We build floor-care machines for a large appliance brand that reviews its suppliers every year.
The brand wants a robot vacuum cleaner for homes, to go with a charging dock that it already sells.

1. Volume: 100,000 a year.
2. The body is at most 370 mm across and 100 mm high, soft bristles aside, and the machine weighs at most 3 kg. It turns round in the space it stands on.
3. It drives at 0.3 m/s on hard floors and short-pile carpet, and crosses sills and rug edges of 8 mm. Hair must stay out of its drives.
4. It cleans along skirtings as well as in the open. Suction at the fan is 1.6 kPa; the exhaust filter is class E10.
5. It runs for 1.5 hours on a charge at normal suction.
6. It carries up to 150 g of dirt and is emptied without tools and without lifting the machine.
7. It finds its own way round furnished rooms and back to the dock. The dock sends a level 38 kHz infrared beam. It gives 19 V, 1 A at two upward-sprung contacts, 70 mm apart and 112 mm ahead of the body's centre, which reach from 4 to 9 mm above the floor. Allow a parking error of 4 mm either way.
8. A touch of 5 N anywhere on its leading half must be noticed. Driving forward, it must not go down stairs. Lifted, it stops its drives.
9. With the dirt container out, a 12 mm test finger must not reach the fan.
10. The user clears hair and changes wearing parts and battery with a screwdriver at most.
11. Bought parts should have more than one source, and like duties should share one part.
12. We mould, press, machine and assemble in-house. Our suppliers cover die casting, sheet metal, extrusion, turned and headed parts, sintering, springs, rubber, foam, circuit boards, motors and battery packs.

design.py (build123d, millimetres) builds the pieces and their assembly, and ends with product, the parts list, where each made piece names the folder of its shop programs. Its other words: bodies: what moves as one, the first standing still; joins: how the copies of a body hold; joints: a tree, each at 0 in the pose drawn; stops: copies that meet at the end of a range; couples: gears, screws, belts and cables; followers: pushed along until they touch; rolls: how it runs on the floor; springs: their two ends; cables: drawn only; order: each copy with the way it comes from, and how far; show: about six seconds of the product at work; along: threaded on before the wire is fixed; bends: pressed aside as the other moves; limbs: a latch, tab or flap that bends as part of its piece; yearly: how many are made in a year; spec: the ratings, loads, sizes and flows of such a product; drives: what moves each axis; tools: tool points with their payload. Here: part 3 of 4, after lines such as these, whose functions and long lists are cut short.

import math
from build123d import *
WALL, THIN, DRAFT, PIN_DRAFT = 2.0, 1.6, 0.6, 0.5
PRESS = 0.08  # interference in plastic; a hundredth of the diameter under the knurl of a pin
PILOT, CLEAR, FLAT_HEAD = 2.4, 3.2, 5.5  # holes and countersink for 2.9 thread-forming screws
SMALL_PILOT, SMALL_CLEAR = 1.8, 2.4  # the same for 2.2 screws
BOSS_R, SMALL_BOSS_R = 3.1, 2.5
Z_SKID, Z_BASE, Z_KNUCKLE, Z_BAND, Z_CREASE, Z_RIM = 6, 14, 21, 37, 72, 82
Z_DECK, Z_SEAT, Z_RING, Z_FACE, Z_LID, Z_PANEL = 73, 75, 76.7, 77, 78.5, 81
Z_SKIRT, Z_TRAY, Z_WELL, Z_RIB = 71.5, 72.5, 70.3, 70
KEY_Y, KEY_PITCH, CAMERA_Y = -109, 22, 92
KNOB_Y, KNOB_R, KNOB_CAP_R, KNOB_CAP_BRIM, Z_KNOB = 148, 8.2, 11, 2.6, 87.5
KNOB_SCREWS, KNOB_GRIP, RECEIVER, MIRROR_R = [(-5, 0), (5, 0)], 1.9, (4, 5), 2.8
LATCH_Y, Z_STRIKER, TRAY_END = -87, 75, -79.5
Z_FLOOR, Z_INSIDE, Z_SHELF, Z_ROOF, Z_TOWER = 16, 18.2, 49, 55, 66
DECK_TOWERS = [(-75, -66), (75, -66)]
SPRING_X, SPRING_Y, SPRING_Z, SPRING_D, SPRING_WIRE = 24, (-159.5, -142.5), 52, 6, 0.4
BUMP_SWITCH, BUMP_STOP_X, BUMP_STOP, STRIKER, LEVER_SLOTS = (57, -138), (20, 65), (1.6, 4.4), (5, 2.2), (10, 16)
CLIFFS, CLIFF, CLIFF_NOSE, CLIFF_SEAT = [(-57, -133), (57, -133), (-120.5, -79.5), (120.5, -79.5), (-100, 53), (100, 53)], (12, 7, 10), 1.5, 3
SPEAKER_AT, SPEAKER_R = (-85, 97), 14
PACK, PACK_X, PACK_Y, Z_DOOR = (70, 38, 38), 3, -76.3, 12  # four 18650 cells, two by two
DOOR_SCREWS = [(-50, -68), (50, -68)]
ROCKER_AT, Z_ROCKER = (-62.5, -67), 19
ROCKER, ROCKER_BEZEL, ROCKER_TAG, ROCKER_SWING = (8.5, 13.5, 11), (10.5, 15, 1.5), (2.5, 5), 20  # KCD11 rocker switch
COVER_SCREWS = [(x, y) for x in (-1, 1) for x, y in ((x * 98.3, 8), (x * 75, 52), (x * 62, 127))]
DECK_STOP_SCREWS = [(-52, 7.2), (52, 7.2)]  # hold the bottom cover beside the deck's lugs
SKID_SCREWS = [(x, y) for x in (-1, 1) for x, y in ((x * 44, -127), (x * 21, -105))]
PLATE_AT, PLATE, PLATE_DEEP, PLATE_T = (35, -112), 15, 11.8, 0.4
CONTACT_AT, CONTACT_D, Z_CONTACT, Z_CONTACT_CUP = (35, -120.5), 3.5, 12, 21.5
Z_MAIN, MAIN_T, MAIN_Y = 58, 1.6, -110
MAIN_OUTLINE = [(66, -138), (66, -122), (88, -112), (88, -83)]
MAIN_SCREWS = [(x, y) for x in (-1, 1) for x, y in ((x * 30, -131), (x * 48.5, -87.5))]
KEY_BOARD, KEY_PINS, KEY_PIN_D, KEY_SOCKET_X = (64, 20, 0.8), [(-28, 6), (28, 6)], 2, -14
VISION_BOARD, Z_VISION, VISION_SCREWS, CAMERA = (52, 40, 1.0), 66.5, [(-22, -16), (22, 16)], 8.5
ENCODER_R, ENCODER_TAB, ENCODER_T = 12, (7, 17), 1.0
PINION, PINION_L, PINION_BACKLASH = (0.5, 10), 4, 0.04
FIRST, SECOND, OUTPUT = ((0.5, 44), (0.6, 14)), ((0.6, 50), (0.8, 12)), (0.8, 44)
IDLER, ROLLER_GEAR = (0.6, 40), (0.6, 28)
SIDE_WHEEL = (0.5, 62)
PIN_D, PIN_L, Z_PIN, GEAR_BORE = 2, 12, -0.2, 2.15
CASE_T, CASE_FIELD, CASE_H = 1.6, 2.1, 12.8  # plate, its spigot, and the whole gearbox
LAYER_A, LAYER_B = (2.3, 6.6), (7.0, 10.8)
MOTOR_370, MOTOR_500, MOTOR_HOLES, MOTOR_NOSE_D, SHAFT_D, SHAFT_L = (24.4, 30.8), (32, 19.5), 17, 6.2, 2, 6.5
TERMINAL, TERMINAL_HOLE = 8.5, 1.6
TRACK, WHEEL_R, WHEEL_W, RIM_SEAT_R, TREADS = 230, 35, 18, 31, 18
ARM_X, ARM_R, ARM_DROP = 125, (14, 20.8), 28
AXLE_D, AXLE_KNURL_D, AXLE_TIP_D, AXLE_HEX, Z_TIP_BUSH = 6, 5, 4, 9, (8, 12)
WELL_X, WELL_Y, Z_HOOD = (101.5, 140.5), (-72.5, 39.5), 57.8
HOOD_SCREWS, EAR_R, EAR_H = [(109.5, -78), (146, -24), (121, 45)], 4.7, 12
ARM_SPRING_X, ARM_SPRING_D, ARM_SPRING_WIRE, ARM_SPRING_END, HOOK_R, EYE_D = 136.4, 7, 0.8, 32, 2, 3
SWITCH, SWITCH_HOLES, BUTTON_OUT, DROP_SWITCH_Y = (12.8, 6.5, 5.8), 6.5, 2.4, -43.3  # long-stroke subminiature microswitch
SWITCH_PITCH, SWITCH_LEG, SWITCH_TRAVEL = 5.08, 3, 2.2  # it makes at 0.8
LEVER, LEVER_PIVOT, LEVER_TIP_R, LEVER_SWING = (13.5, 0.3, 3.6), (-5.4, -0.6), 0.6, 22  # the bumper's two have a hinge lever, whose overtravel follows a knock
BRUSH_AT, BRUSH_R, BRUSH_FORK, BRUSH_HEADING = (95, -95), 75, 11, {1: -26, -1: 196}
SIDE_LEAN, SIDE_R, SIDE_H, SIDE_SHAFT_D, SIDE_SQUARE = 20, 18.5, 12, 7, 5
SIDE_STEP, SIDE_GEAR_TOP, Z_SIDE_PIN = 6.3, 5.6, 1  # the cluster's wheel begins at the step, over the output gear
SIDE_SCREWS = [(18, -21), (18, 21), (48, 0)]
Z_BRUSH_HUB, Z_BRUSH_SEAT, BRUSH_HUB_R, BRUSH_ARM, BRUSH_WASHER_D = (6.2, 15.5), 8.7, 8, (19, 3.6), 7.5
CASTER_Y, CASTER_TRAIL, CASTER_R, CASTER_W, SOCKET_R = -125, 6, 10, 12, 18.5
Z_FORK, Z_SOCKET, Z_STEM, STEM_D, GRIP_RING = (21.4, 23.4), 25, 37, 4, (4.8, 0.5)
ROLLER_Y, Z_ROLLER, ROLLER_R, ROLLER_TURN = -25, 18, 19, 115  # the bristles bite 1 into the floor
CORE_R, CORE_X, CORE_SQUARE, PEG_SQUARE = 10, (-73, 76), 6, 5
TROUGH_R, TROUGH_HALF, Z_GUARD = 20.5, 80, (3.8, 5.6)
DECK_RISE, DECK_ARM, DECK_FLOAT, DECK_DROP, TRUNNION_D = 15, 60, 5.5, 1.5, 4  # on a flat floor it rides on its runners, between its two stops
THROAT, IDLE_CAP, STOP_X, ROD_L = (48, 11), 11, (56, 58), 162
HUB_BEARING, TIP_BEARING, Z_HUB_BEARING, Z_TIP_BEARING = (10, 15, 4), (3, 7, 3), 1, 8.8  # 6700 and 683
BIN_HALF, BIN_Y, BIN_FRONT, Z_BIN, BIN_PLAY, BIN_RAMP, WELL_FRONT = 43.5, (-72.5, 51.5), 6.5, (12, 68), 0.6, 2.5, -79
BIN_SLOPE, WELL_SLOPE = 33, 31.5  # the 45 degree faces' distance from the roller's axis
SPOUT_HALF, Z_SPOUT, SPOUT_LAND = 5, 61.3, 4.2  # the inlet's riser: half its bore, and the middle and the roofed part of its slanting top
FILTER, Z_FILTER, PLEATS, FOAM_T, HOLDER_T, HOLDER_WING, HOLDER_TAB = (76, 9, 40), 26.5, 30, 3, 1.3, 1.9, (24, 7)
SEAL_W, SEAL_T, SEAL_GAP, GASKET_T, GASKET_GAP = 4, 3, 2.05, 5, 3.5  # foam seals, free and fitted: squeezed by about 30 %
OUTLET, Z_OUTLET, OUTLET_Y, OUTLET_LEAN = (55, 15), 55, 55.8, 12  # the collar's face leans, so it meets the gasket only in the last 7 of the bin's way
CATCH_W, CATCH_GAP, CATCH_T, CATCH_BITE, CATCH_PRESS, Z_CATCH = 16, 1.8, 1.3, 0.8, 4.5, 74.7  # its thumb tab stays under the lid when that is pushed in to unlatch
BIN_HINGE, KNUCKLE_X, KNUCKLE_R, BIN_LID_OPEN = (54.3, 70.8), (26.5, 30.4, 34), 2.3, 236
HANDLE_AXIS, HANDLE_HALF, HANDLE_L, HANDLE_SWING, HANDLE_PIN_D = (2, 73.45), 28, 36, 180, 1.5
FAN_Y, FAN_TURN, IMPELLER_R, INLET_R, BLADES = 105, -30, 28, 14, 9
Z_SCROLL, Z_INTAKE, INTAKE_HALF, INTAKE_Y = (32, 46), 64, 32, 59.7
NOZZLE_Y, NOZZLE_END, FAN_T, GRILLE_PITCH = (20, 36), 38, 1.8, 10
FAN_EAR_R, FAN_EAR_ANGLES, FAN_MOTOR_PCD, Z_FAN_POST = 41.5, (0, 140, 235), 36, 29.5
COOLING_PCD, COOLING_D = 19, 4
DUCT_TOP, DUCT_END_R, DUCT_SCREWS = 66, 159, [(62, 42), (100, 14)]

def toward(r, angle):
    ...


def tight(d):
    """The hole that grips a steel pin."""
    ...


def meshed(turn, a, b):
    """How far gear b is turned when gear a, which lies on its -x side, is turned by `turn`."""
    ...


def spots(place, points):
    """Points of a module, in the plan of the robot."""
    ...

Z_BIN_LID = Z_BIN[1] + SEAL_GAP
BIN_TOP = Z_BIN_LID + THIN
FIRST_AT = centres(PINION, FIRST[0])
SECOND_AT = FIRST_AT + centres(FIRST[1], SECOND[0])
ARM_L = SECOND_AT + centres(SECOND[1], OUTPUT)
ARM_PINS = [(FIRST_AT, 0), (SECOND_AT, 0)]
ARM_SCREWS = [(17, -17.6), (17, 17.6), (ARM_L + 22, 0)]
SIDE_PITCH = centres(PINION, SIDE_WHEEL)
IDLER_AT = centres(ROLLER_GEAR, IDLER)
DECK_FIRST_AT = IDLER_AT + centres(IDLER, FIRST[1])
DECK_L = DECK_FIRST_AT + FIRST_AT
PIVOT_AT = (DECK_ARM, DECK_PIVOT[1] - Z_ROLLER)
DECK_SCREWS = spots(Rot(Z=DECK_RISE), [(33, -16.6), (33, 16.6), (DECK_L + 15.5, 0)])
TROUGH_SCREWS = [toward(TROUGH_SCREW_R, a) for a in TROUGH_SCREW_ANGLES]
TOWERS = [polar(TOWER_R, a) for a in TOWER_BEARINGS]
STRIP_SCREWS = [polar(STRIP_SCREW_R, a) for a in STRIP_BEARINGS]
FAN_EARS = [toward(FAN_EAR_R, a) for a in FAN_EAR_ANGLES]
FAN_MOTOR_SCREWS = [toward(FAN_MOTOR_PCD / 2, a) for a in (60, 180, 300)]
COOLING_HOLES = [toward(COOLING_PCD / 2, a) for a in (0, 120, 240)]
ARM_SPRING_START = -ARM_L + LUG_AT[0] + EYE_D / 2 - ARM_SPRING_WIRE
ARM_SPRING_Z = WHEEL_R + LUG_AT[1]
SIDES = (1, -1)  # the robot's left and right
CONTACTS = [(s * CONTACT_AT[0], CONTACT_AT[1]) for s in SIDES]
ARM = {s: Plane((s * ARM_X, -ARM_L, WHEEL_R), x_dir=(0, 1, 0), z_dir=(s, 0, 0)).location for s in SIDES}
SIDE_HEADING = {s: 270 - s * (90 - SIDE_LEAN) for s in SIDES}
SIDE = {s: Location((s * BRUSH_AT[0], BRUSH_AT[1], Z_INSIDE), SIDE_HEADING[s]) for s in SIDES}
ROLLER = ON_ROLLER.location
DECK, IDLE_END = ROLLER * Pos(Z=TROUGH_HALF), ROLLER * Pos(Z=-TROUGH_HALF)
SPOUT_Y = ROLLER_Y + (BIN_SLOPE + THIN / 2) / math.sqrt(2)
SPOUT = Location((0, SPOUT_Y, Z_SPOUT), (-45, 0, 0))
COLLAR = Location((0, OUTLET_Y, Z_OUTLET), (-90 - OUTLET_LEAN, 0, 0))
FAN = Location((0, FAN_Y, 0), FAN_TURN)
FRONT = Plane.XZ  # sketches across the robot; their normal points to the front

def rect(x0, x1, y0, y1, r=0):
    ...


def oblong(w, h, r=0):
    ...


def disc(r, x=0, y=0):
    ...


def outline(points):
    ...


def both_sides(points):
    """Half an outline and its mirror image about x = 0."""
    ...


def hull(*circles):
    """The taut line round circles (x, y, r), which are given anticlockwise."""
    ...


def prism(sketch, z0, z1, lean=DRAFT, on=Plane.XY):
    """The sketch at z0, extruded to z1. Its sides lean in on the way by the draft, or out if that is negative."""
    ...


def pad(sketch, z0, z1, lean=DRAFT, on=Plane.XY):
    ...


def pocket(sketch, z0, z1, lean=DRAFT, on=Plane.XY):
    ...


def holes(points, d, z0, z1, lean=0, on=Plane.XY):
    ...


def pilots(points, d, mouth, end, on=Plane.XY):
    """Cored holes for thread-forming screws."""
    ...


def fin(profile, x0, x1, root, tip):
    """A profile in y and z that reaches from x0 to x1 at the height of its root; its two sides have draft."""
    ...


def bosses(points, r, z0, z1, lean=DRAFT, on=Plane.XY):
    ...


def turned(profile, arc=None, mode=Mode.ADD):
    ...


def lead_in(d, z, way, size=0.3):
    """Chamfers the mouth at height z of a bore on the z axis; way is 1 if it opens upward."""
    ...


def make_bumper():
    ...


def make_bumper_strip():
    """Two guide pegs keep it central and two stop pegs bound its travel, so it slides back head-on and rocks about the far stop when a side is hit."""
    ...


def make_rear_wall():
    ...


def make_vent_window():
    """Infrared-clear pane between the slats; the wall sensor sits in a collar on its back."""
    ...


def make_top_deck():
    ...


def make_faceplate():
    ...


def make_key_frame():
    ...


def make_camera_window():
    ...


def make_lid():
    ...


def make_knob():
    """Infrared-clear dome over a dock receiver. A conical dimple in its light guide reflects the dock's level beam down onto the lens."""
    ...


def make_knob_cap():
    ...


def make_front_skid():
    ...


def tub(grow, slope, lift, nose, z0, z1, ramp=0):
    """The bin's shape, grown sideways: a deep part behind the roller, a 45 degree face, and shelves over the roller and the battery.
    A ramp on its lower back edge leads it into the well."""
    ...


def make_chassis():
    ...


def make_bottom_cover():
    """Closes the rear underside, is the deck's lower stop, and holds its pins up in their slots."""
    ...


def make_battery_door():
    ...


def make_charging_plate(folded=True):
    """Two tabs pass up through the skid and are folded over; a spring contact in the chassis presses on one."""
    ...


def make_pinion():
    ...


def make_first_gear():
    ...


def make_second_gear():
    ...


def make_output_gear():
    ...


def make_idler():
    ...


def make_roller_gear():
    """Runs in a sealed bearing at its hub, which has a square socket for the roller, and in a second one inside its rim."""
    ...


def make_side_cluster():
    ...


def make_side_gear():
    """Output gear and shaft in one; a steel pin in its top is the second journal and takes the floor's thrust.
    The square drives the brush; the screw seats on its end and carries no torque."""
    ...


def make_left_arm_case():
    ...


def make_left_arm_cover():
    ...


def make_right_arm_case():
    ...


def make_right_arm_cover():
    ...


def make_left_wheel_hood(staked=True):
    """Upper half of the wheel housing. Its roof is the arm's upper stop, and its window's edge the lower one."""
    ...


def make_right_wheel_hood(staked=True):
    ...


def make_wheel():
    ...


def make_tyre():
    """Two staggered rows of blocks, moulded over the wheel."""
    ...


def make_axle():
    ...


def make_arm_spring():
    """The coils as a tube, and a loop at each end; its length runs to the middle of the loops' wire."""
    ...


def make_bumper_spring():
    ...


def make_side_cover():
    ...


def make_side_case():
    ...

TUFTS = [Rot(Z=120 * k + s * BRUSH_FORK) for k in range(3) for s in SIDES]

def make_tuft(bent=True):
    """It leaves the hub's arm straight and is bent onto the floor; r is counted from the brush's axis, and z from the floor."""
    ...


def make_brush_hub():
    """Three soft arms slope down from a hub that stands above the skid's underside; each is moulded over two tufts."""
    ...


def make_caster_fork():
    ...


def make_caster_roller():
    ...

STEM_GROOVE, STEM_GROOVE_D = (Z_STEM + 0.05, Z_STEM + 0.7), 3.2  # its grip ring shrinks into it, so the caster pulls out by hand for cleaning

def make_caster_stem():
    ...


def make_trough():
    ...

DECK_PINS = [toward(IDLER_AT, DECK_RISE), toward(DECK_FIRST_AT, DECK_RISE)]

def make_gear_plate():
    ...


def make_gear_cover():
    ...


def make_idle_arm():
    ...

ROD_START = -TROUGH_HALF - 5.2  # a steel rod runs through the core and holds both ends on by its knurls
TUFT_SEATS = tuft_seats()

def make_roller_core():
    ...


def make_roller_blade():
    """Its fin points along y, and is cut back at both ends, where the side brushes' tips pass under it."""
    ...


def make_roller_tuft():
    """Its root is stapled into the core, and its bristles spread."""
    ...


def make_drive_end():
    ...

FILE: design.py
def make_idle_end():
    x = CORE_X[0]
    with BuildPart() as part:
        pad(disc(CORE_R + 1), x, x - WALL, 0)
        pad(oblong(CORE_SQUARE + PRESS, CORE_SQUARE + PRESS, 0.5), x, x + 3, 0)
        pad(oblong(CORE_SQUARE - 0.1, CORE_SQUARE - 0.1, 0.5), x + 3, x + 8, 1)
        turned([(0, x - WALL), (3.4, x - WALL), (3.3, -TROUGH_HALF - 0.5), (2.4, -TROUGH_HALF - 1.4), (2.4, -TROUGH_HALF - 2), (0, -TROUGH_HALF - 2)])
        holes([(0, 0)], tight(3), -TROUGH_HALF - 2, x - WALL)
        holes([(0, 0)], 3.3, x + 8, x - WALL, PIN_DRAFT)
    return part.part


def make_idle_cap():
    """Seat of a 683 ball bearing."""
    x = -TROUGH_HALF
    with BuildPart() as part:
        pad(oblong(IDLE_CAP, IDLE_CAP, 1.5), x - 0.2, x - 7, 0.5)
        holes([(0, 0)], 7.4, x, x - 2)
        holes([(0, 0)], 7 - PRESS, x - 2, x - 5)
        holes([(0, 0)], 5.4, x - 5, x - 5.8)
    return part.part


# Bin

FILTER_BACK = BIN_Y[1] - THIN - SEAL_GAP - 0.2
HOLDER, HOLDER_FRONT = (FILTER[0] + 2 * HOLDER_T, FILTER[2] + 2 * HOLDER_T), FILTER_BACK - FILTER[1] - FOAM_T - HOLDER_T


CATCH_Y = (BIN_Y[0] - CATCH_GAP - CATCH_T, BIN_Y[0] - CATCH_GAP)  # the faces of the catch's leaf
Z_NOSE = Z_ROOF + 0.2


def bin_room():
    return tub(-THIN, BIN_SLOPE + THIN, Z_NOSE - Z_ROOF + THIN, BIN_Y[0] + THIN, Z_BIN[0] + THIN, Z_BIN[1], BIN_RAMP - 1)


def beyond(place, z=0):
    """All that lies on the +z side of a place."""
    return place * prism(oblong(200, 200), z, z + 100, 0)


def spout_bore():
    """The inlet's riser, up to the roof of its slanting top."""
    return prism(oblong(THROAT[0], 2 * SPOUT_HALF, 1).moved(Pos(0, SPOUT_Y)), Z_BIN[1], Z_BIN[0] + 10, -PIN_DRAFT) - beyond(SPOUT, -THIN)


def spout_mouth():
    return prism(rect(-THROAT[0] / 2, THROAT[0] / 2, SPOUT_Y - SPOUT_LAND / math.sqrt(2), SPOUT_Y + SPOUT_HALF, 1), Z_SHELF, Z_BIN[1], 0)


def make_bin():
    """The dirt comes up a riser and falls out of its top, so the bin fills to there. The air leaves through a collar behind the filter."""
    front, (y0, y1), (y, z) = HOLDER_FRONT, CATCH_Y, BIN_HINGE
    outside = tub(0, BIN_SLOPE, Z_NOSE - Z_ROOF, BIN_Y[0], *Z_BIN, BIN_RAMP)
    riser = prism(oblong(THROAT[0] + 2 * THIN, 2 * (SPOUT_HALF + THIN), 2.6).moved(Pos(0, SPOUT_Y)), Z_BIN[1] + 1, Z_BIN[0] + 10, -PIN_DRAFT) - beyond(SPOUT)
    outlet = lambda grow: oblong(OUTLET[0] + 2 * grow, OUTLET[1] + 2 * grow, 2 + grow).moved(Pos(0, Z_OUTLET))
    with BuildPart() as part:
        add(outside)
        add(bin_room(), mode=Mode.SUBTRACT)
        add(riser & outside)
        add([spout_bore(), spout_mouth()], mode=Mode.SUBTRACT)
        add(prism(outlet(THIN), 0.8 - BIN_Y[1], -BIN_Y[1] - 10, DRAFT, FRONT) - beyond(COLLAR))
        pocket(outlet(0), 3 - BIN_Y[1], -BIN_Y[1] - 10, -PIN_DRAFT, FRONT)
        # the catch: a thumb presses the leaf toward the bin, and its barb lets the lid go
        barb = y0 - CATCH_BITE - 0.15
        pad(outline([(BIN_Y[0] + 1, Z_NOSE), (y0 + 1, Z_NOSE), (y0, Z_NOSE + 1), (y0 - 0.05, BIN_TOP + 0.1), (barb, BIN_TOP + 0.1), (barb, BIN_TOP + 0.6), (y0 + 0.1, Z_CATCH), (y1 - 0.2, Z_CATCH),
                     (y1, Z_NOSE + THIN + 0.6), (y1 + 0.6, Z_NOSE + THIN), (BIN_Y[0] - 0.15, Z_NOSE + THIN), (BIN_Y[0], Z_BIN[1]), (BIN_Y[0] + 1, Z_BIN[1])]),
            -CATCH_W / 2, CATCH_W / 2, 0, Plane.YZ)
        for s in SIDES:
            # guides with a lead-in hold the filter's holder against the seal; it stands on two ledges, and turned round its wings meet the key ribs
            guide = outline([(front - 2.3, Z_BIN[0] + 1), (front + 0.1, Z_BIN[0] + 1), (front - 0.3, Z_BIN[1] - 8), (front - 1.5, Z_BIN[1] - 3), (front - 1.85, Z_BIN[1] - 3)])
            key = rect(s * (BIN_HALF - 1.2), s * (HOLDER[0] / 2 - 0.3), FILTER_BACK - 2.2, FILTER_BACK - 1)
            add(outside & prism(guide, s * (BIN_HALF - 7), s * BIN_HALF, 0, Plane.YZ) & prism(rect(s * (BIN_HALF - 6.5), s * 60, 0, 60), Z_BIN[1], Z_BIN[0], -PIN_DRAFT))
            add(outside & prism(key, Z_BIN[1] - 2.5, Z_BIN[0] + 1, -PIN_DRAFT))
            add(outside & prism(rect(s * 20, s * 21, front, BIN_Y[1] - 1.2), Z_FILTER - HOLDER_T, Z_BIN[0] + 1, -PIN_DRAFT))
            # ribs that hold the bin back against the fan's gasket
            fin(outline([(BIN_Y[0] + 1, Z_NOSE + 0.6), (WELL_FRONT + 3, Z_NOSE + 0.6), (WELL_FRONT + 0.2, Z_NOSE + 6), (WELL_FRONT + 0.13, Z_BIN[1]), (BIN_Y[0] + 1, Z_BIN[1])]), s * 29, s * 30.6, Z_BIN[1], Z_NOSE)
            # knuckles of the lid's hinge
            knuckle = disc(KNUCKLE_R, y, z) + outline([(BIN_Y[1] - 1, Z_BIN[1] - 4), (y + 0.7, z - KNUCKLE_R + 0.1), (y, z), (y - KNUCKLE_R, z), (y - KNUCKLE_R - 0.1, Z_BIN[1]), (BIN_Y[1] - 1, Z_BIN[1])])
            pad(knuckle, s * KNUCKLE_X[1], s * KNUCKLE_X[2], 0, Plane.YZ)
        holes([BIN_HINGE], tight(HANDLE_PIN_D), -BIN_HALF, BIN_HALF, on=Plane.YZ)
    return part.part


def make_filter_holder():
    """A barred tray for the foam, with a step for the fine filter's frame; z is its depth, and y points down."""
    step, (w, h) = HOLDER_T + FOAM_T, HOLDER
    with BuildPart() as part:
        pad(oblong(w, h, 2), step + 5, 0)
        pocket(outline([(h / 2 - 1.1, 0), (h / 2, 0), (h / 2, 1.1)]), -w, w, 0, Plane.YZ)
        # wings that key it, and a tab to pull it by
        for s in SIDES:
            pad(rect(s * (w / 2 - 1), s * (w / 2 + HOLDER_WING), h / 2 - 4.5, h / 2 - 3), step + 5, 0)
        pad(oblong(HOLDER_TAB[0], HOLDER_T).moved(Pos(0, 1 - h / 2)), 0, -HOLDER_TAB[1])
        pocket(oblong(FILTER[0] + 0.2, FILTER[2] + 0.2, 0.8), step, step + 5, -PIN_DRAFT)
        pocket(rect(*FOAM), HOLDER_T, step, -PIN_DRAFT)
        with GridLocations(12, 0, 6, 1):
            pocket(oblong(10.4, FILTER[2] - 5, 1), 0, HOLDER_T, 0)
    return part.part


def make_bin_lid():
    """Hinged behind; the bin's catch comes up through its tongue. Two deep ribs stiffen it on the seal, and its skirt holds the filter down."""
    y, z = HANDLE_AXIS
    plan = lambda less: rect(-BIN_HALF + less, BIN_HALF - less, BIN_Y[0] + less, BIN_Y[1] - less, max(3.3 - less, 0.5))
    skirt = plan(SEAL_W + 0.2) - plan(SEAL_W + 1.4)
    with BuildPart() as part:
        pad(plan(0) + rect(-CATCH_W / 2 - 5, CATCH_W / 2 + 5, WELL_FRONT + 0.3, BIN_Y[0] + 5, 2), Z_BIN_LID, BIN_TOP, 0)
        pocket(rect(-CATCH_W / 2 - 0.4, CATCH_W / 2 + 0.4, CATCH_Y[0] - 0.15, BIN_Y[0] - 0.1), Z_BIN_LID, BIN_TOP, 0)
        pad(skirt, Z_BIN_LID, Z_BIN[1] - 7)
        pocket(rect(-BIN_HALF, BIN_HALF, HOLDER_FRONT - 6, BIN_Y[1]) + rect(-BIN_HALF + 7, BIN_HALF - 7, BIN_Y[0], HOLDER_FRONT), Z_FILTER + FILTER[2] + HOLDER_T + 0.25, Z_NOSE, -DRAFT)
        for s in SIDES:
            pad(disc(1.8, y, z) + outline([(y - 1.8, z), (y - 1.9, BIN_TOP), (y + 1.9, BIN_TOP), (y + 1.8, z)]), s * (HANDLE_HALF + 0.2), s * (HANDLE_HALF + 3.2), 0, Plane.YZ)
            pad(disc(KNUCKLE_R, *BIN_HINGE) + rect(BIN_Y[1] - 1, BIN_HINGE[0], Z_BIN_LID, BIN_TOP), s * KNUCKLE_X[0], s * (KNUCKLE_X[1] - 0.2), 0, Plane.YZ)
        holes([HANDLE_AXIS], tight(HANDLE_PIN_D), -BIN_HALF, BIN_HALF, on=Plane.YZ)
        holes([BIN_HINGE], HANDLE_PIN_D + 0.2, -BIN_HALF, BIN_HALF, on=Plane.YZ)
    return part.part


def make_bin_handle():
    """Its origin is on its pivot axis; it lies folded forward."""
    t = HANDLE_AXIS[1] - BIN_TOP
    with BuildPart() as part:
        pad(rect(-HANDLE_HALF, HANDLE_HALF, -HANDLE_L, 20, 8) - rect(4 - HANDLE_HALF, HANDLE_HALF - 4, 7 - HANDLE_L, 30, 4) - rect(-40, 40, 0, 30), -t, t - 0.5, 0)
        for s in SIDES:
            pad(disc(t - 0.05), s * (HANDLE_HALF - 4), s * HANDLE_HALF, 0, Plane.YZ)
        holes([(0, 0)], HANDLE_PIN_D + 0.2, -HANDLE_HALF, HANDLE_HALF, on=Plane.YZ)
        pocket(rect(-12, 12, -HANDLE_L - 1, 3.5 - HANDLE_L, 1), -t, -0.2, 0)  # for a fingernail
    return part.part


# Pieces cut from soft sheet, as (x0, x1, y0, y1, corner radius)
FLAP, FLAP_T = (-THROAT[0] / 2 - THIN, THROAT[0] / 2 + THIN, -9, 9, 2), 0.5
FOAM = (1.2 - FILTER[0] / 2, FILTER[0] / 2 - 1.2, 1.2 - FILTER[2] / 2, FILTER[2] / 2 - 1.2, 1)
PAD, PAD_T = (-25, 25, -8, 8, 2), 1.5


def frame_seal(w, h, r, border):
    """A seal's outline and its window."""
    return [(less - w / 2, w / 2 - less, less - h / 2, h / 2 - less, max(r - less, 1)) for less in (0, border)]


GASKET = frame_seal(OUTLET[0] + 8, OUTLET[1] + 8, 3, 5.5)
FILTER_SEAL = frame_seal(FILTER[0], FILTER[2], 1, SEAL_W)
LID_SEAL = frame_seal(2 * BIN_HALF, BIN_Y[1] - BIN_Y[0], 3.3, SEAL_W)


def make_flap():
    """Lies over the riser's mouth and is glued along its upper edge; the air lifts it."""
    with BuildPart() as part:
        pad(rect(*FLAP), 0, FLAP_T, 0)
    return part.part


def make_foam_filter():
    with BuildPart() as part:
        pad(rect(*FOAM), 0, FOAM_T, 0)
    return part.part


def make_fan_gasket():
    with BuildPart() as part:
        pad(rect(*GASKET[0]) - rect(*GASKET[1]), 0, GASKET_T, 0)
    return part.part


def make_filter_seal():
    with BuildPart() as part:
        pad(rect(*FILTER_SEAL[0]) - rect(*FILTER_SEAL[1]), 0, SEAL_T, 0)
    return part.part


def make_lid_seal():
    with BuildPart() as part:
        pad(rect(*LID_SEAL[0]) - rect(*LID_SEAL[1]), 0, SEAL_T, 0)
    return part.part


def make_battery_pad():
    with BuildPart() as part:
        pad(rect(*PAD), 0, PAD_T, 0)
    return part.part


# Fan. Its origin is on the floor under its axis; the nozzle points along x.


def scroll_outline(grow):
    """A volute that widens clockwise from its tongue to the nozzle."""
    at = lambda r, angle: toward(r + grow, angle)
    y0, y1 = NOZZLE_Y[0] - grow, NOZZLE_Y[1] + grow
    tongue = (math.sqrt((IMPELLER_R + 2 + grow) ** 2 - y0**2), y0)
    with BuildSketch() as sketch:
        with BuildLine():
            ThreePointArc(tongue, at(31.3, -40), at(32.8, -120))
            ThreePointArc(at(32.8, -120), at(34.3, -195), (0, y1))
            Polyline((0, y1), (NOZZLE_END + 2 * (not grow), y1), (NOZZLE_END + 2 * (not grow), y0), tongue)
        make_face()
    return sketch.sketch


def intake_outline(less):
    """In the fan's frame: from the bin's outlet to round the inlet."""
    mouth = INTAKE_Y - FAN_Y - 3 * bool(less)
    plan = hull((0, 0, 19 - less), (4 - INTAKE_HALF, INTAKE_Y - FAN_Y + 4, 4 - less), (INTAKE_HALF - 4, INTAKE_Y - FAN_Y + 4, 4 - less))
    return Rot(Z=-FAN_TURN) * (plan + rect(less - INTAKE_HALF, INTAKE_HALF - less, mouth, INTAKE_Y - FAN_Y + 4))


def make_scroll():
    z0, z1 = Z_SCROLL
    with BuildPart() as part:
        pad(scroll_outline(FAN_T), z1, z0, -DRAFT)
        for angle in FAN_EAR_ANGLES:
            with Locations(Rot(Z=angle)):
                pad(hull((29, 0, 6), (FAN_EAR_R, 0, 5)), z0, z0 + FAN_T, 0)
                pocket(disc(2.8, FAN_EAR_R, 0) + rect(FAN_EAR_R, FAN_EAR_R + 6, -2.2, 2.2), z0, z0 + FAN_T, 0)
        pocket(scroll_outline(0), z1, z0 + FAN_T)
        bosses(FAN_MOTOR_SCREWS, SMALL_BOSS_R, z0, z0 - 3.6)
        pilots(FAN_MOTOR_SCREWS, SMALL_PILOT, z0 - 3.6, z0 + FAN_T)
        holes([(0, 0)], 10.2, z0, z0 + FAN_T)
        holes(COOLING_HOLES, COOLING_D, z0, z0 + FAN_T)  # the suction behind the impeller's hub draws air up through the motor
        pad(scroll_outline(FAN_T) - scroll_outline(0.9) - rect(NOZZLE_END - 1, 50, 0, 50), z1, z1 + 0.7, 0)
    return part.part


def make_fan_cover():
    z = Z_SCROLL[1]
    with BuildPart() as part:
        pad(scroll_outline(FAN_T) + intake_outline(0), z, z + FAN_T, 0)
        pocket(scroll_outline(FAN_T + 0.05) - scroll_outline(0.85) - rect(NOZZLE_END - 0.9, 50, 0, 50), z, z + 0.7, 0)
        turned([(0, z), (INLET_R, z), (INLET_R, z + 0.8), (INLET_R + 1, z + FAN_T), (0, z + FAN_T)], mode=Mode.SUBTRACT)
        holes(INTAKE_PINS, 1.4, z, z + FAN_T)
    return part.part


INTAKE_PINS = spots(Rot(Z=-FAN_TURN), [(s * (INTAKE_HALF - FAN_T / 2 - 0.4), INTAKE_Y - FAN_Y + 2.5) for s in SIDES])


def make_intake():
    """Its mouth has a leaning flange that backs the whole gasket."""
    z, high, window = Z_SCROLL[1] + FAN_T, GASKET[0][3], GASKET[1]
    width = rect(-INTAKE_HALF, INTAKE_HALF, 0, FAN_Y)
    low, top = [(COLLAR * Pos(0, s * (high + 0.3), GASKET_GAP)).position for s in SIDES]
    middle, back = (low.Z + top.Z) / 2, INTAKE_Y + (Z_INTAKE - z) * math.tan(math.radians(OUTLET_LEAN))
    flange = outline([(low.Y, low.Z), (INTAKE_Y - 0.05, low.Z), (INTAKE_Y, z), (back, Z_INTAKE), (back - 0.05, top.Z), (top.Y, top.Z)])
    with BuildPart() as part:
        pad(intake_outline(0), z, Z_INTAKE)
        pocket(intake_outline(FAN_T), z, Z_INTAKE - FAN_T)
        add(FAN.inverse() * beyond(COLLAR, GASKET_GAP), mode=Mode.INTERSECT)
        bosses(INTAKE_PINS, 0.6, z + 1, z - 1.5, 0)
        with Locations(FAN.inverse()):
            add(prism(flange, -BIN_HALF, BIN_HALF, 0, Plane.YZ) & (prism(width, z, Z_DECK) + prism(width, z, Z_INSIDE)))
            pocket(rect(*window).moved(Pos(0, middle)), -low.Y, -back, 0, FRONT)
            # bars that keep a finger from the impeller when the bin is out
            for k in range(-2, 3):
                pad(oblong(1.4, 6).moved(Pos(GRILLE_PITCH * k, back + 2.4)), Z_INTAKE - FAN_T, z, PIN_DRAFT)
    return part.part


Z_IMPELLER = (Z_SCROLL[0] + FAN_T + 0.7, Z_SCROLL[1] - 2.6)


def make_impeller():
    """Backward-curved blades; it turns clockwise, seen from above."""
    z0, z1 = Z_IMPELLER
    with BuildSketch() as blade:
        with BuildLine():
            arcs = [ThreePointArc(toward(INLET_R - 1, a), toward(20.5, 26 + a * 0.7), toward(IMPELLER_R - 0.3, 46 + a * 0.55)) for a in (0, 7)]
            for end in (0, 1):
                Line(arcs[0] @ end, arcs[1] @ end)
        make_face()
    with BuildPart() as part:
        turned([(0, z0), (IMPELLER_R, z0), (IMPELLER_R, z0 + 1.2), (8, z0 + 1.2), (3.6, z0 + 2.4), (3, z0 + 7), (0, z0 + 7)])
        with PolarLocations(0, BLADES):
            pad(blade.sketch, z0 + 1.2, z1, 0.5)
        holes([(0, 0)], tight(3), z0, z1)
        lead_in(3, z0, -1)
    return part.part


def make_impeller_shroud():
    z = Z_IMPELLER[1]
    with BuildPart() as part:
        turned([(INLET_R, z), (IMPELLER_R - 0.2, z), (IMPELLER_R - 0.2, z - 0.6), (IMPELLER_R + 0.7, z - 0.6), (IMPELLER_R + 0.7, z + 1.1), (INLET_R + 2, z + 1.1), (INLET_R + 1.1, z + 2.1), (INLET_R, z + 2.1)])
    return part.part


def duct_body():
    plan = rect(NOZZLE_END + 0.3, 200, NOZZLE_Y[0] - FAN_T, NOZZLE_Y[1] + FAN_T) & FAN.inverse() * disc(DUCT_END_R)
    return prism(plan, Z_INSIDE, DUCT_TOP)


def make_exhaust_duct():
    """Stands open side down on the chassis floor, and widens the jet before the vent."""
    y0, y1 = NOZZLE_Y
    with BuildPart() as part:
        add(duct_body())
        bosses(DUCT_SCREWS, BOSS_R + 1.8, Z_INSIDE, Z_INSIDE + 8 + WALL)
        holes(DUCT_SCREWS, 2 * BOSS_R + 0.4, Z_INSIDE, Z_INSIDE + 8, DRAFT)
        pocket(rect(NOZZLE_END + 0.3 + FAN_T, 200, y0, y1), Z_INSIDE, DUCT_TOP - FAN_T)
        pocket(rect(NOZZLE_END - 1, NOZZLE_END + 5, y0 + 0.1, y1 - 0.1), Z_INSIDE, Z_SCROLL[1])
        holes(DUCT_SCREWS, CLEAR, Z_INSIDE, Z_ROOF)
    return part.part


# Bare circuit boards


def make_main_board():
    with BuildPart() as part:
        pad(outline([(x, y - MAIN_Y) for x, y in both_sides(MAIN_OUTLINE)]), 0, MAIN_T, 0)
        fillet(part.edges().filter_by(Axis.Z), 1)
        holes([(x, y - MAIN_Y) for x, y in MAIN_SCREWS], CLEAR, 0, MAIN_T)
    return part.part


def make_key_board():
    with BuildPart() as part:
        pad(oblong(*KEY_BOARD[:2]), 0, KEY_BOARD[2], 0)
        holes(KEY_PINS, KEY_PIN_D, 0, KEY_BOARD[2])
    return part.part

def make_vision_board():
    with BuildPart() as part:
        pad(oblong(*VISION_BOARD[:2]), 0, VISION_BOARD[2], 0)
        holes(VISION_SCREWS, SMALL_CLEAR, 0, VISION_BOARD[2])
    return part.part


def make_encoder_board():
    with BuildPart() as part:
        pad(disc(ENCODER_R) + rect(-ENCODER_TAB[0], ENCODER_TAB[0], 0, ENCODER_TAB[1]), 0, ENCODER_T, 0)
        fillet(part.edges().filter_by(Axis.Z).filter_by_position(Axis.Y, 1, ENCODER_TAB[1]), 1)
        holes([(0, 0)], MOTOR_NOSE_D + 0.3, 0, ENCODER_T)
        holes([(s * TERMINAL, 0) for s in SIDES], TERMINAL_HOLE, 0, ENCODER_T)
    return part.part


# Bought parts


def make_tapping_screw(d, length):
    head, high = round(1.9 * d, 1), 0.83 * d
    with BuildPart() as part:
        turned([(0, -length), (0.1 * d, -length), (d / 2, 0.8 * d - length), (d / 2, 0), (head / 2, 0), (head / 2, 0.58 * high), (0.33 * head, high), (0, high)])
        pocket(oblong(d, 0.25 * d) + oblong(0.25 * d, d), high, 0.4 * high, 0)
    return part.part


def make_brush_screw():
    with BuildPart() as part:
        add(make_tapping_screw(2.2, 8))
        pad(disc(BRUSH_WASHER_D / 2), 0, 0.6, 0)
    return part.part


def make_flat_screw(d, length):
    """Its origin is the top of its head."""
    with BuildPart() as part:
        turned([(0, -length), (0.1 * d, -length), (d / 2, 0.8 * d - length), (d / 2, (d - FLAT_HEAD) / 2), (FLAT_HEAD / 2, 0), (0, 0)])
        pocket(oblong(d, 0.25 * d) + oblong(0.25 * d, d), 0, -1, 0)
    return part.part


def make_motor_screw():
    with BuildPart() as part:
        turned([(0, -5), (1.15, -5), (1.5, -4.6), (1.5, 0), (2.8, 0), (2.8, 1.1), (1.6, 2.4), (0, 2.4)])
        pocket(oblong(3, 0.7) + oblong(0.7, 3), 2.4, 1, 0)
    return part.part


def make_pin(d, length):
    c = d / 10
    with BuildPart() as part:
        turned([(0, 0), (d / 2 - c, 0), (d / 2, c), (d / 2, length - c), (d / 2 - c, length), (0, length)])
    return part.part


def make_ring(bore, outer, length):
    with BuildPart() as part:
        pad(disc(outer / 2) - disc(bore / 2), 0, length, 0)
    return part.part


def make_bearing_ring(size, bore):
    """Outer ring, with its seals or shields."""
    r, width = size[1] / 2, size[2]
    with BuildPart() as part:
        turned([(bore / 2, 0), (r - 0.3, 0), (r, 0.3), (r, width - 0.3), (r - 0.3, width), (bore / 2, width)])
    return part.part


def make_contact():
    """Spring contact with a solder cup; its plunger is drawn pressed in by 1.5, in one with the barrel"""
    r, tip = CONTACT_D / 2, Z_SKID + WALL + PLATE_T - 0.03
    with BuildPart() as part:
        turned([(0, tip), (0.6, tip), (1, tip + 0.5), (1, Z_CONTACT), (r - 0.3, Z_CONTACT), (r, Z_CONTACT + 0.3), (r, Z_INSIDE), (r + 0.6, Z_INSIDE), (r + 0.6, Z_INSIDE + 0.6),
                (1, Z_INSIDE + 0.6), (1, Z_CONTACT_CUP), (0, Z_CONTACT_CUP)])
    return part.part


def make_main_switch():
    """Snaps into the floor from below; its origin is on the back of its bezel."""
    w, length, deep = ROCKER
    with BuildPart() as part:
        pad(oblong(*ROCKER_BEZEL[:2], 0.5), 0, -ROCKER_BEZEL[2], 0)
        pad(oblong(w, length), 0, deep, 0)
        for s in SIDES:
            at = lambda out, z: (s * (length / 2 + out), z)
            pocket(outline([at(-1.4, THIN), at(0, THIN), at(0, THIN + 0.1), at(-0.7, THIN + 0.1), at(-0.7, deep - 2), at(-1.4, deep - 2)]), -w, w, 0, Plane.YZ)
            pad(outline([at(-0.1, THIN + 0.1), at(0.6, THIN + 0.1), at(0.6, THIN + 0.5), at(-0.1, THIN + 4)]), -2, 2, 0, Plane.YZ)
            pad(oblong(3.7, 0.5).moved(Pos(0, s * ROCKER_TAG[0])), deep, deep + ROCKER_TAG[1], 0)
        pocket(oblong(w - 1.8, length - 3.5), -ROCKER_BEZEL[2], 2, 0)
        holes([(0, 0)], 1.6, -w, w, on=Plane.YZ)
    return part.part


def make_switch_rocker():
    """Drawn level; each half of its back meets the case at one end of its swing."""
    half, rise = 4.2, math.tan(math.radians(ROCKER_SWING / 2))
    with BuildPart() as part:
        pad(outline([(-half, -4.2), (0, -3.2), (half, -4.2), (half, 2 - half * rise), (0, 2), (-half, 2 - half * rise)]), 1.1 - ROCKER[0] / 2, ROCKER[0] / 2 - 1.1, 0, Plane.YZ)
        pad(disc(0.75), 0.1 - ROCKER[0] / 2, ROCKER[0] / 2 - 0.1, 0, Plane.YZ)
    return part.part


def make_clip():
    """Open ring of round wire."""
    outer, wire = GRIP_RING
    with BuildPart() as part:
        revolve(Plane.XZ * disc(wire / 2, (outer - wire) / 2, wire / 2), Axis.Z, 305)
    return part.part


def make_motor(size):
    """Can of a brushed motor; its face lies at z = 0."""
    r, length = size[0] / 2, size[1]
    with BuildPart() as part:
        turned([(0, 1.6), (MOTOR_NOSE_D / 2, 1.6), (MOTOR_NOSE_D / 2, 0), (r - 0.6, 0), (r, -0.6), (r, -length), (MOTOR_NOSE_D / 2, -length), (MOTOR_NOSE_D / 2, -length - 1.2), (0, -length - 1.2)])
        for s in SIDES:
            pad(oblong(0.4, 1.4).moved(Pos(s * TERMINAL, 0)), -length, -length - 2.2, 0)
        holes([(0, s * MOTOR_HOLES / 2) for s in SIDES], 3, 0, -4)
        holes([(0, 0)], SHAFT_D + 0.04, -length - 2, 2)
    return part.part


def make_motor_shaft(size, tail):
    with BuildPart() as part:
        add(Pos(Z=-size[1] - 1 - tail) * make_pin(SHAFT_D, size[1] + 1 + tail + SHAFT_L))
        pad(disc((SHAFT_D + 0.02) / 2), 2, SHAFT_L - 0.3, 0)  # knurled for the pinion
    return part.part


Z_FAN_FLANGE = Z_SCROLL[0] - 3.6


def make_fan_motor():
    """Open brushless motor with its driver board on the flange; air passes between its coils."""
    z = Z_FAN_FLANGE
    with BuildPart() as part:
        turned([(0, z - 9), (13, z - 9), (14, z - 8), (14, z - 1.4), (21, z - 1.4), (21, z), (14, z), (14, Z_SCROLL[0] - 0.5), (5, Z_SCROLL[0] - 0.5), (5, Z_SCROLL[0] + FAN_T), (0, Z_SCROLL[0] + FAN_T)])
        pad(rect(18, 26, -5, 5), z - 4, z, 0)
        holes(FAN_MOTOR_SCREWS, SMALL_CLEAR, z - 5, z)
        holes([(0, 0)], 3.04, z - 8, Z_SCROLL[1])
        holes(COOLING_HOLES, COOLING_D, z - 9, Z_SCROLL[0])
    return part.part


GROMMET_H = 2 * (Z_SCROLL[0] - Z_FAN_POST) + FAN_T


def make_grommet():
    z = Z_SCROLL[0] - Z_FAN_POST
    with BuildPart() as part:
        turned([(2, 0), (4, 0), (4, z), (2.8, z), (2.8, z + FAN_T), (4, z + FAN_T), (4, GROMMET_H), (2, GROMMET_H)])
    return part.part


def make_eyelet():
    """The screw clamps this onto the post; its flange squeezes the grommet by a set half millimetre."""
    with BuildPart() as part:
        turned([(1.55, 0), (2, 0), (2, GROMMET_H - 0.5), (4, GROMMET_H - 0.5), (4, GROMMET_H), (1.55, GROMMET_H)])
    return part.part


def make_microswitch(button=True):
    """Lies on its side; the button faces -y. From -x, its legs are common, normally open and normally closed."""
    w, deep, t = SWITCH
    with BuildPart() as part:
        pad(rect(-w / 2, w / 2, 0, deep, 0.4), 0, t, 0)
        with Locations([(k * SWITCH_PITCH, 0) for k in (-1, 0, 1)]):
            pad(rect(-0.45, 0.45, deep, deep + SWITCH_LEG), t / 2 - 0.2, t / 2 + 0.2, 0)
            pad(rect(-0.45, 0.45, deep + SWITCH_LEG - 0.4, deep + SWITCH_LEG), 0, t / 2, 0)
        holes([(s * SWITCH_HOLES / 2, deep - 1.6) for s in SIDES], 2, 0, t)
        if button:
            pocket(rect(-0.65, 0.65, 0, 3.2), t / 2 - 1.45, t / 2 + 1.45, 0)
    return part.part


def make_switch_button():
    with BuildPart() as part:
        pad(rect(-0.6, 0.6, -BUTTON_OUT, 3.2 - SWITCH_TRAVEL), SWITCH[2] / 2 - 1.4, SWITCH[2] / 2 + 1.4, 0)
    return part.part


def make_lever_switch():
    """The same case, with two ears for its lever; the button under the lever is left out"""
    (x, y), t, half = LEVER_PIVOT, SWITCH[2], LEVER[2] / 2 + 0.1
    with BuildPart() as part:
        add(make_microswitch(button=False))
        for s in SIDES:
            pad(rect(x - 0.9, x + 0.9, y - 0.8, 1, 0.6), t / 2 + s * half, t / 2 + s * t / 2, 0)
        holes([LEVER_PIVOT], 0.8, 0, t)
    return part.part


def make_switch_lever():
    """Its origin is on its pivot, and it points along x."""
    length, t, w = LEVER
    with BuildPart() as part:
        pad(rect(0, length, -t / 2, t / 2) + disc(LEVER_TIP_R, length), -w / 2, w / 2, 0)
        pad(disc(0.35), 0.1 - SWITCH[2] / 2, SWITCH[2] / 2 - 0.1, 0)
    return part.part


def make_wall_sensor():
    """Infrared emitter and receiver side by side, looking along -z, with a socket behind."""
    w, deep, h = CLIFF
    with BuildPart() as part:
        pad(oblong(w, deep), 0, h - 4, 0)
        pad(oblong(w - 4, deep - 2.6), h - 4, h, 0)
        pocket(oblong(w - 5.6, deep - 4.2), h, h - 3, 0)
        holes([(-2.8, 0), (2.8, 0)], 3.4, 0, 1.5)
    return part.part


def make_cliff_sensor():
    """The same pair in a snap-in housing: a flange above the floor, and a barbed arm at each end."""
    w, seat = CLIFF[0] / 2, CLIFF_NOSE + CLIFF_SEAT
    with BuildPart() as part:
        add(make_wall_sensor())
        pad(oblong(CLIFF[0], CLIFF[1] + 2), seat, CLIFF[2] - 4, 0)
        for s in SIDES:
            pocket(rect(s * (w - 1.4), s * (w - 0.7), -2.5, 2.5), 0, seat + 0.7, 0)
            for side in SIDES:
                pocket(rect(s * (w - 1.4), s * w, side * 2, side * 2.5), 0, seat + 0.7, 0)
            pad(outline([(s * (w - 0.1), 0), (s * (w + 0.55), CLIFF_NOSE - 0.35), (s * (w + 0.55), CLIFF_NOSE - 0.1), (s * (w - 0.1), CLIFF_NOSE - 0.1)]), -2, 2, 0, FRONT)
    return part.part


def make_receiver():
    with BuildPart() as part:
        pad(oblong(*RECEIVER), -3.6, 1, 0)
        pad(oblong(RECEIVER[0], RECEIVER[1] + 2), 0, 1, 0)
        turned([(0, 1), (1.8, 1), (1.4, 2.1), (0, 2.6)])
    return part.part


def make_camera():
    with BuildPart() as part:
        pad(oblong(CAMERA, CAMERA, 0.5), 0, 4.5, 0)
        turned([(0, 4.5), (3.5, 4.5), (3.5, 10.5), (2.2, 10.9), (1.4, 10.4), (0, 10.6)])
    return part.part


def make_speaker():
    with BuildPart() as part:
        turned([(0, 1.2), (SPEAKER_R - 2, 0.6), (SPEAKER_R - 2, 0), (SPEAKER_R, 0), (SPEAKER_R, 2.2), (7, 3.2), (7, 5.5), (0, 5.5)])
    return part.part


def make_battery():
    with BuildPart() as part:
        pad(oblong(*PACK[1:], 9.4), -PACK[0] / 2, PACK[0] / 2, 0, Plane.YZ)
    return part.part


def make_latch():
    """Touch latch with two snap arms; the magnet in its head meets the lid's steel disc."""
    with BuildPart() as part:
        turned([(0, -9), (3.6, -9), (4, -8.5), (4, 0), (4.8, 0), (4.8, 0.5), (2.5, 0.5), (2.5, Z_STRIKER - Z_TRAY), (0, Z_STRIKER - Z_TRAY)])
        for bearing in (90, 270):
            turned([(3.2, -8), (4, -8), (4, -4.5), (4.45, -WALL - 0.3), (4.45, -WALL - 0.05), (3.2, -WALL - 0.05)], (bearing - 15, bearing + 15))
            turned([(2.2, -7), (3.2, -7), (3.2, -WALL - 0.05), (5, -WALL - 0.05), (5, -WALL + 0.6), (2.2, -WALL + 0.6)], (bearing - 24, bearing + 24), Mode.SUBTRACT)
            for side in SIDES:
                turned([(3, -7), (5, -7), (5, -WALL), (3, -WALL)], sorted((bearing + 15 * side, bearing + 24 * side)), Mode.SUBTRACT)
    return part.part


def make_filter():
    """Pleated paper in a frame; z is its depth."""
    w, deep, h = FILTER
    with BuildPart() as part:
        pad(oblong(w, h, 1) - oblong(w - 5, h - 5), 0, deep, 0)
        crests = [((w - 4) * (k / (2 * PLEATS) - 0.5), 0.4 + (deep - 3) * (k % 2)) for k in range(2 * PLEATS + 1)]
        pad(outline(crests + [(x, z + 2.2) for x, z in reversed(crests)]), 2 - h / 2, h / 2 - 2, 0, FRONT)
    return part.part


# Places

FLIP = Rot(X=180)
FIRST_TURN = meshed(0, PINION, FIRST[0])
SECOND_TURN = meshed(FIRST_TURN, FIRST[1], SECOND[0])
OUTPUT_TURN = meshed(SECOND_TURN, SECOND[1], OUTPUT)
BRUSH_TURN = {s: BRUSH_HEADING[s] - SIDE_HEADING[s] for s in SIDES}
CLUSTER_TURN = {s: meshed(BRUSH_TURN[s], SIDE_WHEEL, PINION) for s in SIDES}
IDLER_TURN = meshed(ROLLER_TURN - DECK_RISE, ROLLER_GEAR, IDLER)
DECK_FIRST_TURN = meshed(IDLER_TURN, IDLER, FIRST[1])
GEAR_LINE = DECK * Rot(Z=DECK_RISE)
TURNED_ROLLER = ROLLER * Rot(Z=ROLLER_TURN)
SMALL_BEARINGS = [IDLE_END * Pos(Z=-5), DECK * Pos(Z=Z_TIP_BEARING)]
MAIN_SWITCH = Pos(*ROCKER_AT, Z_ROCKER)
AXLE = {s: ARM[s] * Pos(ARM_L, 0) for s in SIDES}
BRUSH = {s: Location((s * BRUSH_AT[0], BRUSH_AT[1], 0), BRUSH_HEADING[s]) for s in SIDES}
SIDE_MOTOR = {s: SIDE[s] * Pos(2 * SIDE_PITCH, 0, SIDE_H) * FLIP for s in SIDES}
ENCODER = {s: ARM[s] * Rot(Z=90 + 90 * s) * Pos(Z=-MOTOR_370[1]) * FLIP for s in SIDES}
DROP_SWITCHES = [Pos(s * (ARM_X + 0.2), DROP_SWITCH_Y, Z_HOOD) for s in SIDES]
BUMP_SWITCHES = [Pos(s * BUMP_SWITCH[0], BUMP_SWITCH[1], Z_MAIN + MAIN_T) for s in SIDES]
SWITCH_LEVERS = [place * Location((*LEVER_PIVOT, SWITCH[2] / 2), -LEVER_SWING) for place in BUMP_SWITCHES]
KNOBS = [Pos(0, y, Z_RING) for y in (-KNOB_Y, KNOB_Y)]
CASTER = Pos(0, CASTER_Y)
CASTER_AXLE = CASTER * Pos(0, CASTER_TRAIL, CASTER_R) * Plane.YZ.location
Z_PACK = Z_ROOF - WALL - PACK[2] / 2
ALONG_Y = Rot(X=-90)
MOTOR_SCREWS = [Pos(0, s * MOTOR_HOLES / 2) for s in SIDES]

# Screws by their duty; a place is the middle of the face under the head
below = lambda points, z: [Pos(*p, z) * FLIP for p in points]
above = lambda points, z: [Pos(*p, z) for p in points]
SCREWS = {
    "Long screw": {  # 2.9 x 13
        "fan": above(spots(FAN, FAN_EARS), Z_FAN_POST + GROMMET_H),
        "rim": below(TOWERS, Z_TOWER - WALL),
    },
    "Screw": {  # 2.9 x 9.5
        "hoods": above([(s * x, y) for s in SIDES for x, y in HOOD_SCREWS], WHEEL_R + WALL),
        "duct": above(spots(FAN, DUCT_SCREWS), Z_INSIDE + 8 + WALL),
        "main board": above(MAIN_SCREWS, Z_MAIN + MAIN_T),
        "top deck": below(DECK_TOWERS, Z_TOWER - WALL),
        "skid": below(SKID_SCREWS, Z_FLOOR - WALL),
        "door": below(DOOR_SCREWS, Z_DOOR + WALL),
    },
    "Small screw": {  # 2.2 x 9.5
        "left arm": [ARM[1] * p for p in below(ARM_SCREWS, 0)],
        "right arm": [ARM[-1] * p for p in below(ARM_SCREWS, 0)],
        "side gearboxes": below([p for s in SIDES for p in spots(SIDE[s], SIDE_SCREWS)], Z_FLOOR),
        "gear cover": [DECK * p for p in below(DECK_SCREWS, 0)],
        "strip": below(STRIP_SCREWS, Z_BAND - WALL),
    },
    "Brush screw": {  # 2.2 x 8, with a washer head
        "left brush": [BRUSH[1] * Pos(Z=Z_BRUSH_SEAT) * FLIP],
        "right brush": [BRUSH[-1] * Pos(Z=Z_BRUSH_SEAT) * FLIP],
    },
    "Flat screw": {  # 2.9 x 9.5, countersunk
        "bottom cover": below(COVER_SCREWS + DECK_STOP_SCREWS, Z_BASE),
    },
    "Short screw": {  # 2.2 x 6.5
        "gear plate": [DECK * p for p in above(TROUGH_SCREWS, CASE_T)],
        "idle arm": [IDLE_END * p for p in below(TROUGH_SCREWS, -WALL)],
        "fan motor": [FAN * p for p in below(FAN_MOTOR_SCREWS, Z_FAN_FLANGE - 1.4)],
        "vision board": [Pos(0, CAMERA_Y) * p for p in below(VISION_SCREWS, Z_VISION)],
        "knobs": [knob * p for knob in KNOBS for p in below(KNOB_SCREWS, -KNOB_GRIP)],
    },
    "Motor screw": {
        "left motor": [ARM[1] * Pos(Z=CASE_FIELD) * p for p in MOTOR_SCREWS],
        "right motor": [ARM[-1] * Pos(Z=CASE_FIELD) * p for p in MOTOR_SCREWS],
        "roller motor": [GEAR_LINE * Pos(DECK_L, 0, CASE_FIELD) * p for p in MOTOR_SCREWS],
        "left side motor": [SIDE_MOTOR[1] * Pos(Z=1.8) * p for p in MOTOR_SCREWS],
        "right side motor": [SIDE_MOTOR[-1] * Pos(Z=1.8) * p for p in MOTOR_SCREWS],
    },
}


def copies(shape, places):
    return [place * shape for place in places]


def driven_in(kind):
    return [place for places in SCREWS[kind].values() for place in places]


if __name__ == "__main__":
    assembly = Compound(children=[
        Location() * make_chassis(),  # Chassis-1
        Location() * make_rear_wall(),  # Rear wall-1
        Location() * make_vent_window(),  # Vent window-1
        Location() * make_top_deck(),  # Top deck-1
        Location() * make_faceplate(),  # Faceplate-1
        Location() * make_key_frame(),  # Key frame-1
        Location() * make_camera_window(),  # Camera window-1
        Location() * make_lid(),  # Lid-1
        Pos(0, LATCH_Y, Z_STRIKER) * make_pin(6, Z_LID - WALL - Z_STRIKER),  # Striker disc-1
        Pos(0, LATCH_Y, Z_TRAY) * make_latch(),  # Touch latch-1
        *copies(make_knob(), KNOBS),  # Knob
        *copies(make_knob_cap(), [Pos(0, y, Z_KNOB - 3.5) for y in (-KNOB_Y, KNOB_Y)]),  # Knob cap
        *copies(make_receiver(), KNOBS),  # Dock receiver
        Location() * make_bumper(),  # Bumper-1
        Location() * make_bumper_strip(),  # Bumper strip-1
        *copies(make_bumper_spring(), [Pos(s * SPRING_X, SPRING_Y[0], SPRING_Z) * ALONG_Y for s in SIDES]),  # Bumper spring
        Location() * make_front_skid(),  # Front skid-1
        *copies(make_charging_plate(), [Pos(s * PLATE_AT[0], PLATE_AT[1], Z_SKID) for s in SIDES]),  # Charging plate
        Location() * make_bottom_cover(),  # Bottom cover-1
        Pos(0, PACK_Y) * make_battery_door(),  # Battery door-1
        Pos(PACK_X, PACK_Y, Z_PACK) * make_battery(),  # Battery-1
        Pos(PACK_X, PACK_Y, Z_DOOR + WALL) * make_battery_pad(),  # Battery pad-1
        *copies(make_contact(), above(CONTACTS, 0)),  # Spring contact
        MAIN_SWITCH * make_main_switch(),  # Main switch-1
        MAIN_SWITCH * Rot(X=-ROCKER_SWING / 2) * make_switch_rocker(),  # Switch rocker-1
        CASTER * make_caster_fork(),  # Caster fork-1
        CASTER * make_caster_stem(),  # Caster stem-1
        CASTER * Pos(Z=STEM_GROOVE[0] + 0.05) * make_clip(),  # Caster clip-1
        CASTER_AXLE * make_caster_roller(),  # Caster roller-1
        CASTER_AXLE * Pos(Z=-9) * make_pin(3, 18),  # Caster pin-1
        ARM[1] * make_left_arm_case(),  # Left arm case-1
        ARM[1] * make_left_arm_cover(),  # Left arm cover-1
        Location() * make_left_wheel_hood(),  # Left wheel hood-1
        ARM[-1] * make_right_arm_case(),  # Right arm case-1
        ARM[-1] * make_right_arm_cover(),  # Right arm cover-1
        Location() * make_right_wheel_hood(),  # Right wheel hood-1
        *copies(make_motor(MOTOR_370), ARM.values()),  # Wheel motor
        *copies(make_motor_shaft(MOTOR_370, 4), ARM.values()),  # Wheel motor shaft
        *copies(make_encoder_board(), ENCODER.values()),  # Encoder board
        *copies(make_ring(SHAFT_D - 0.02, 14, 2), [p * Pos(Z=2.9) for p in ENCODER.values()]),  # Encoder magnet
        *copies(make_pinion(), [*(ARM[s] * Pos(Z=LAYER_A[0]) for s in SIDES),
                                GEAR_LINE * Location((DECK_L, 0, LAYER_A[0]), meshed(DECK_FIRST_TURN, FIRST[0], PINION)),
                                *(SIDE[s] * Location((2 * SIDE_PITCH, 0, 5.8), meshed(CLUSTER_TURN[s], SIDE_WHEEL, PINION)) for s in SIDES)]),  # Pinion
        *copies(make_first_gear(), [*(ARM[s] * Location((FIRST_AT, 0, 0), FIRST_TURN) for s in SIDES), GEAR_LINE * Location((DECK_FIRST_AT, 0, 0), DECK_FIRST_TURN)]),  # First gear
        *copies(make_second_gear(), [ARM[s] * Location((SECOND_AT, 0, 0), SECOND_TURN) for s in SIDES]),  # Second gear
        *copies(make_output_gear(), [AXLE[s] * Rot(Z=OUTPUT_TURN) for s in SIDES]),  # Output gear
        *copies(make_pin(PIN_D, PIN_L), [*(ARM[s] * Pos(*p, Z_PIN) for s in SIDES for p in ARM_PINS), *(p * Pos(SIDE_PITCH, 0) for p in SIDE.values()), *(DECK * Pos(*p) for p in DECK_PINS),
                                         *(p * Pos(Z=Z_SIDE_PIN) for p in SIDE.values())]),  # Gear pin
        *copies(make_ring(AXLE_D, 9, 8), [p * Pos(Z=-6) for p in AXLE.values()]),  # Axle bush
        *copies(make_ring(AXLE_TIP_D, 7, 4), [p * Pos(Z=Z_TIP_BUSH[0]) for p in AXLE.values()]),  # Tip bush
        *copies(make_axle(), AXLE.values()),  # Axle
        *copies(make_wheel(), AXLE.values()),  # Wheel
        *copies(make_tyre(), AXLE.values()),  # Tyre
        *copies(make_arm_spring(), [Pos(s * ARM_SPRING_X, ARM_SPRING_START, ARM_SPRING_Z) * ALONG_Y for s in SIDES]),  # Arm spring
        *copies(make_microswitch(), DROP_SWITCHES),  # Microswitch
        *copies(make_switch_button(), DROP_SWITCHES),  # Switch button
        *copies(make_lever_switch(), BUMP_SWITCHES),  # Lever switch
        *copies(make_switch_lever(), SWITCH_LEVERS),  # Switch lever
        *copies(make_side_cover(), SIDE.values()),  # Side cover
        *copies(make_side_case(), SIDE.values()),  # Side case
        *copies(make_side_gear(), [SIDE[s] * Rot(Z=BRUSH_TURN[s]) for s in SIDES]),  # Side gear
        *copies(make_side_cluster(), [SIDE[s] * Location((SIDE_PITCH, 0, 0), CLUSTER_TURN[s]) for s in SIDES]),  # Side cluster
        *copies(make_motor(MOTOR_500), SIDE_MOTOR.values()),  # Side motor
        *copies(make_motor_shaft(MOTOR_500, 0), SIDE_MOTOR.values()),  # Side motor shaft
        *copies(make_brush_hub(), BRUSH.values()),  # Brush hub
        *copies(make_tuft(), [BRUSH[s] * tuft for s in SIDES for tuft in TUFTS]),  # Bristle tuft
        Location() * make_trough(),  # Trough-1
        DECK * make_gear_plate(),  # Gear plate-1
        DECK * make_gear_cover(),  # Gear cover-1
        IDLE_END * make_idle_arm(),  # Idle arm-1
        *copies(make_pin(TRUNNION_D, 10), [DECK * Pos(*PIVOT_AT, CASE_H - 5), IDLE_END * Pos(*PIVOT_AT, -CASE_H - 5)]),  # Deck pin
        GEAR_LINE * Pos(DECK_L, 0) * make_motor(MOTOR_370),  # Roller motor-1
        GEAR_LINE * Pos(DECK_L, 0) * make_motor_shaft(MOTOR_370, 0),  # Roller motor shaft-1
        GEAR_LINE * Location((IDLER_AT, 0, 0), IDLER_TURN) * make_idler(),  # Idler-1
        DECK * Rot(Z=ROLLER_TURN) * make_roller_gear(),  # Roller gear-1
        DECK * Pos(Z=Z_HUB_BEARING) * make_ring(HUB_BEARING[0], 11.6, HUB_BEARING[2]),  # Hub bearing inner ring-1
        DECK * Pos(Z=Z_HUB_BEARING) * make_bearing_ring(HUB_BEARING, 11.8),  # Hub bearing outer ring-1
        TURNED_ROLLER * make_roller_core(),  # Roller core-1
        *copies(make_roller_tuft(), [TURNED_ROLLER * seat for seat in TUFT_SEATS]),  # Roller tuft
        *copies(make_roller_blade(), [TURNED_ROLLER * Rot(Z=90 * s) for s in SIDES]),  # Roller blade
        TURNED_ROLLER * make_drive_end(),  # Drive end-1
        TURNED_ROLLER * make_idle_end(),  # Idle end-1
        ROLLER * Pos(Z=ROD_START) * make_pin(3, ROD_L),  # Roller rod-1
        *copies(make_ring(TIP_BEARING[0], 4.3, TIP_BEARING[2]), SMALL_BEARINGS),  # Bearing inner ring
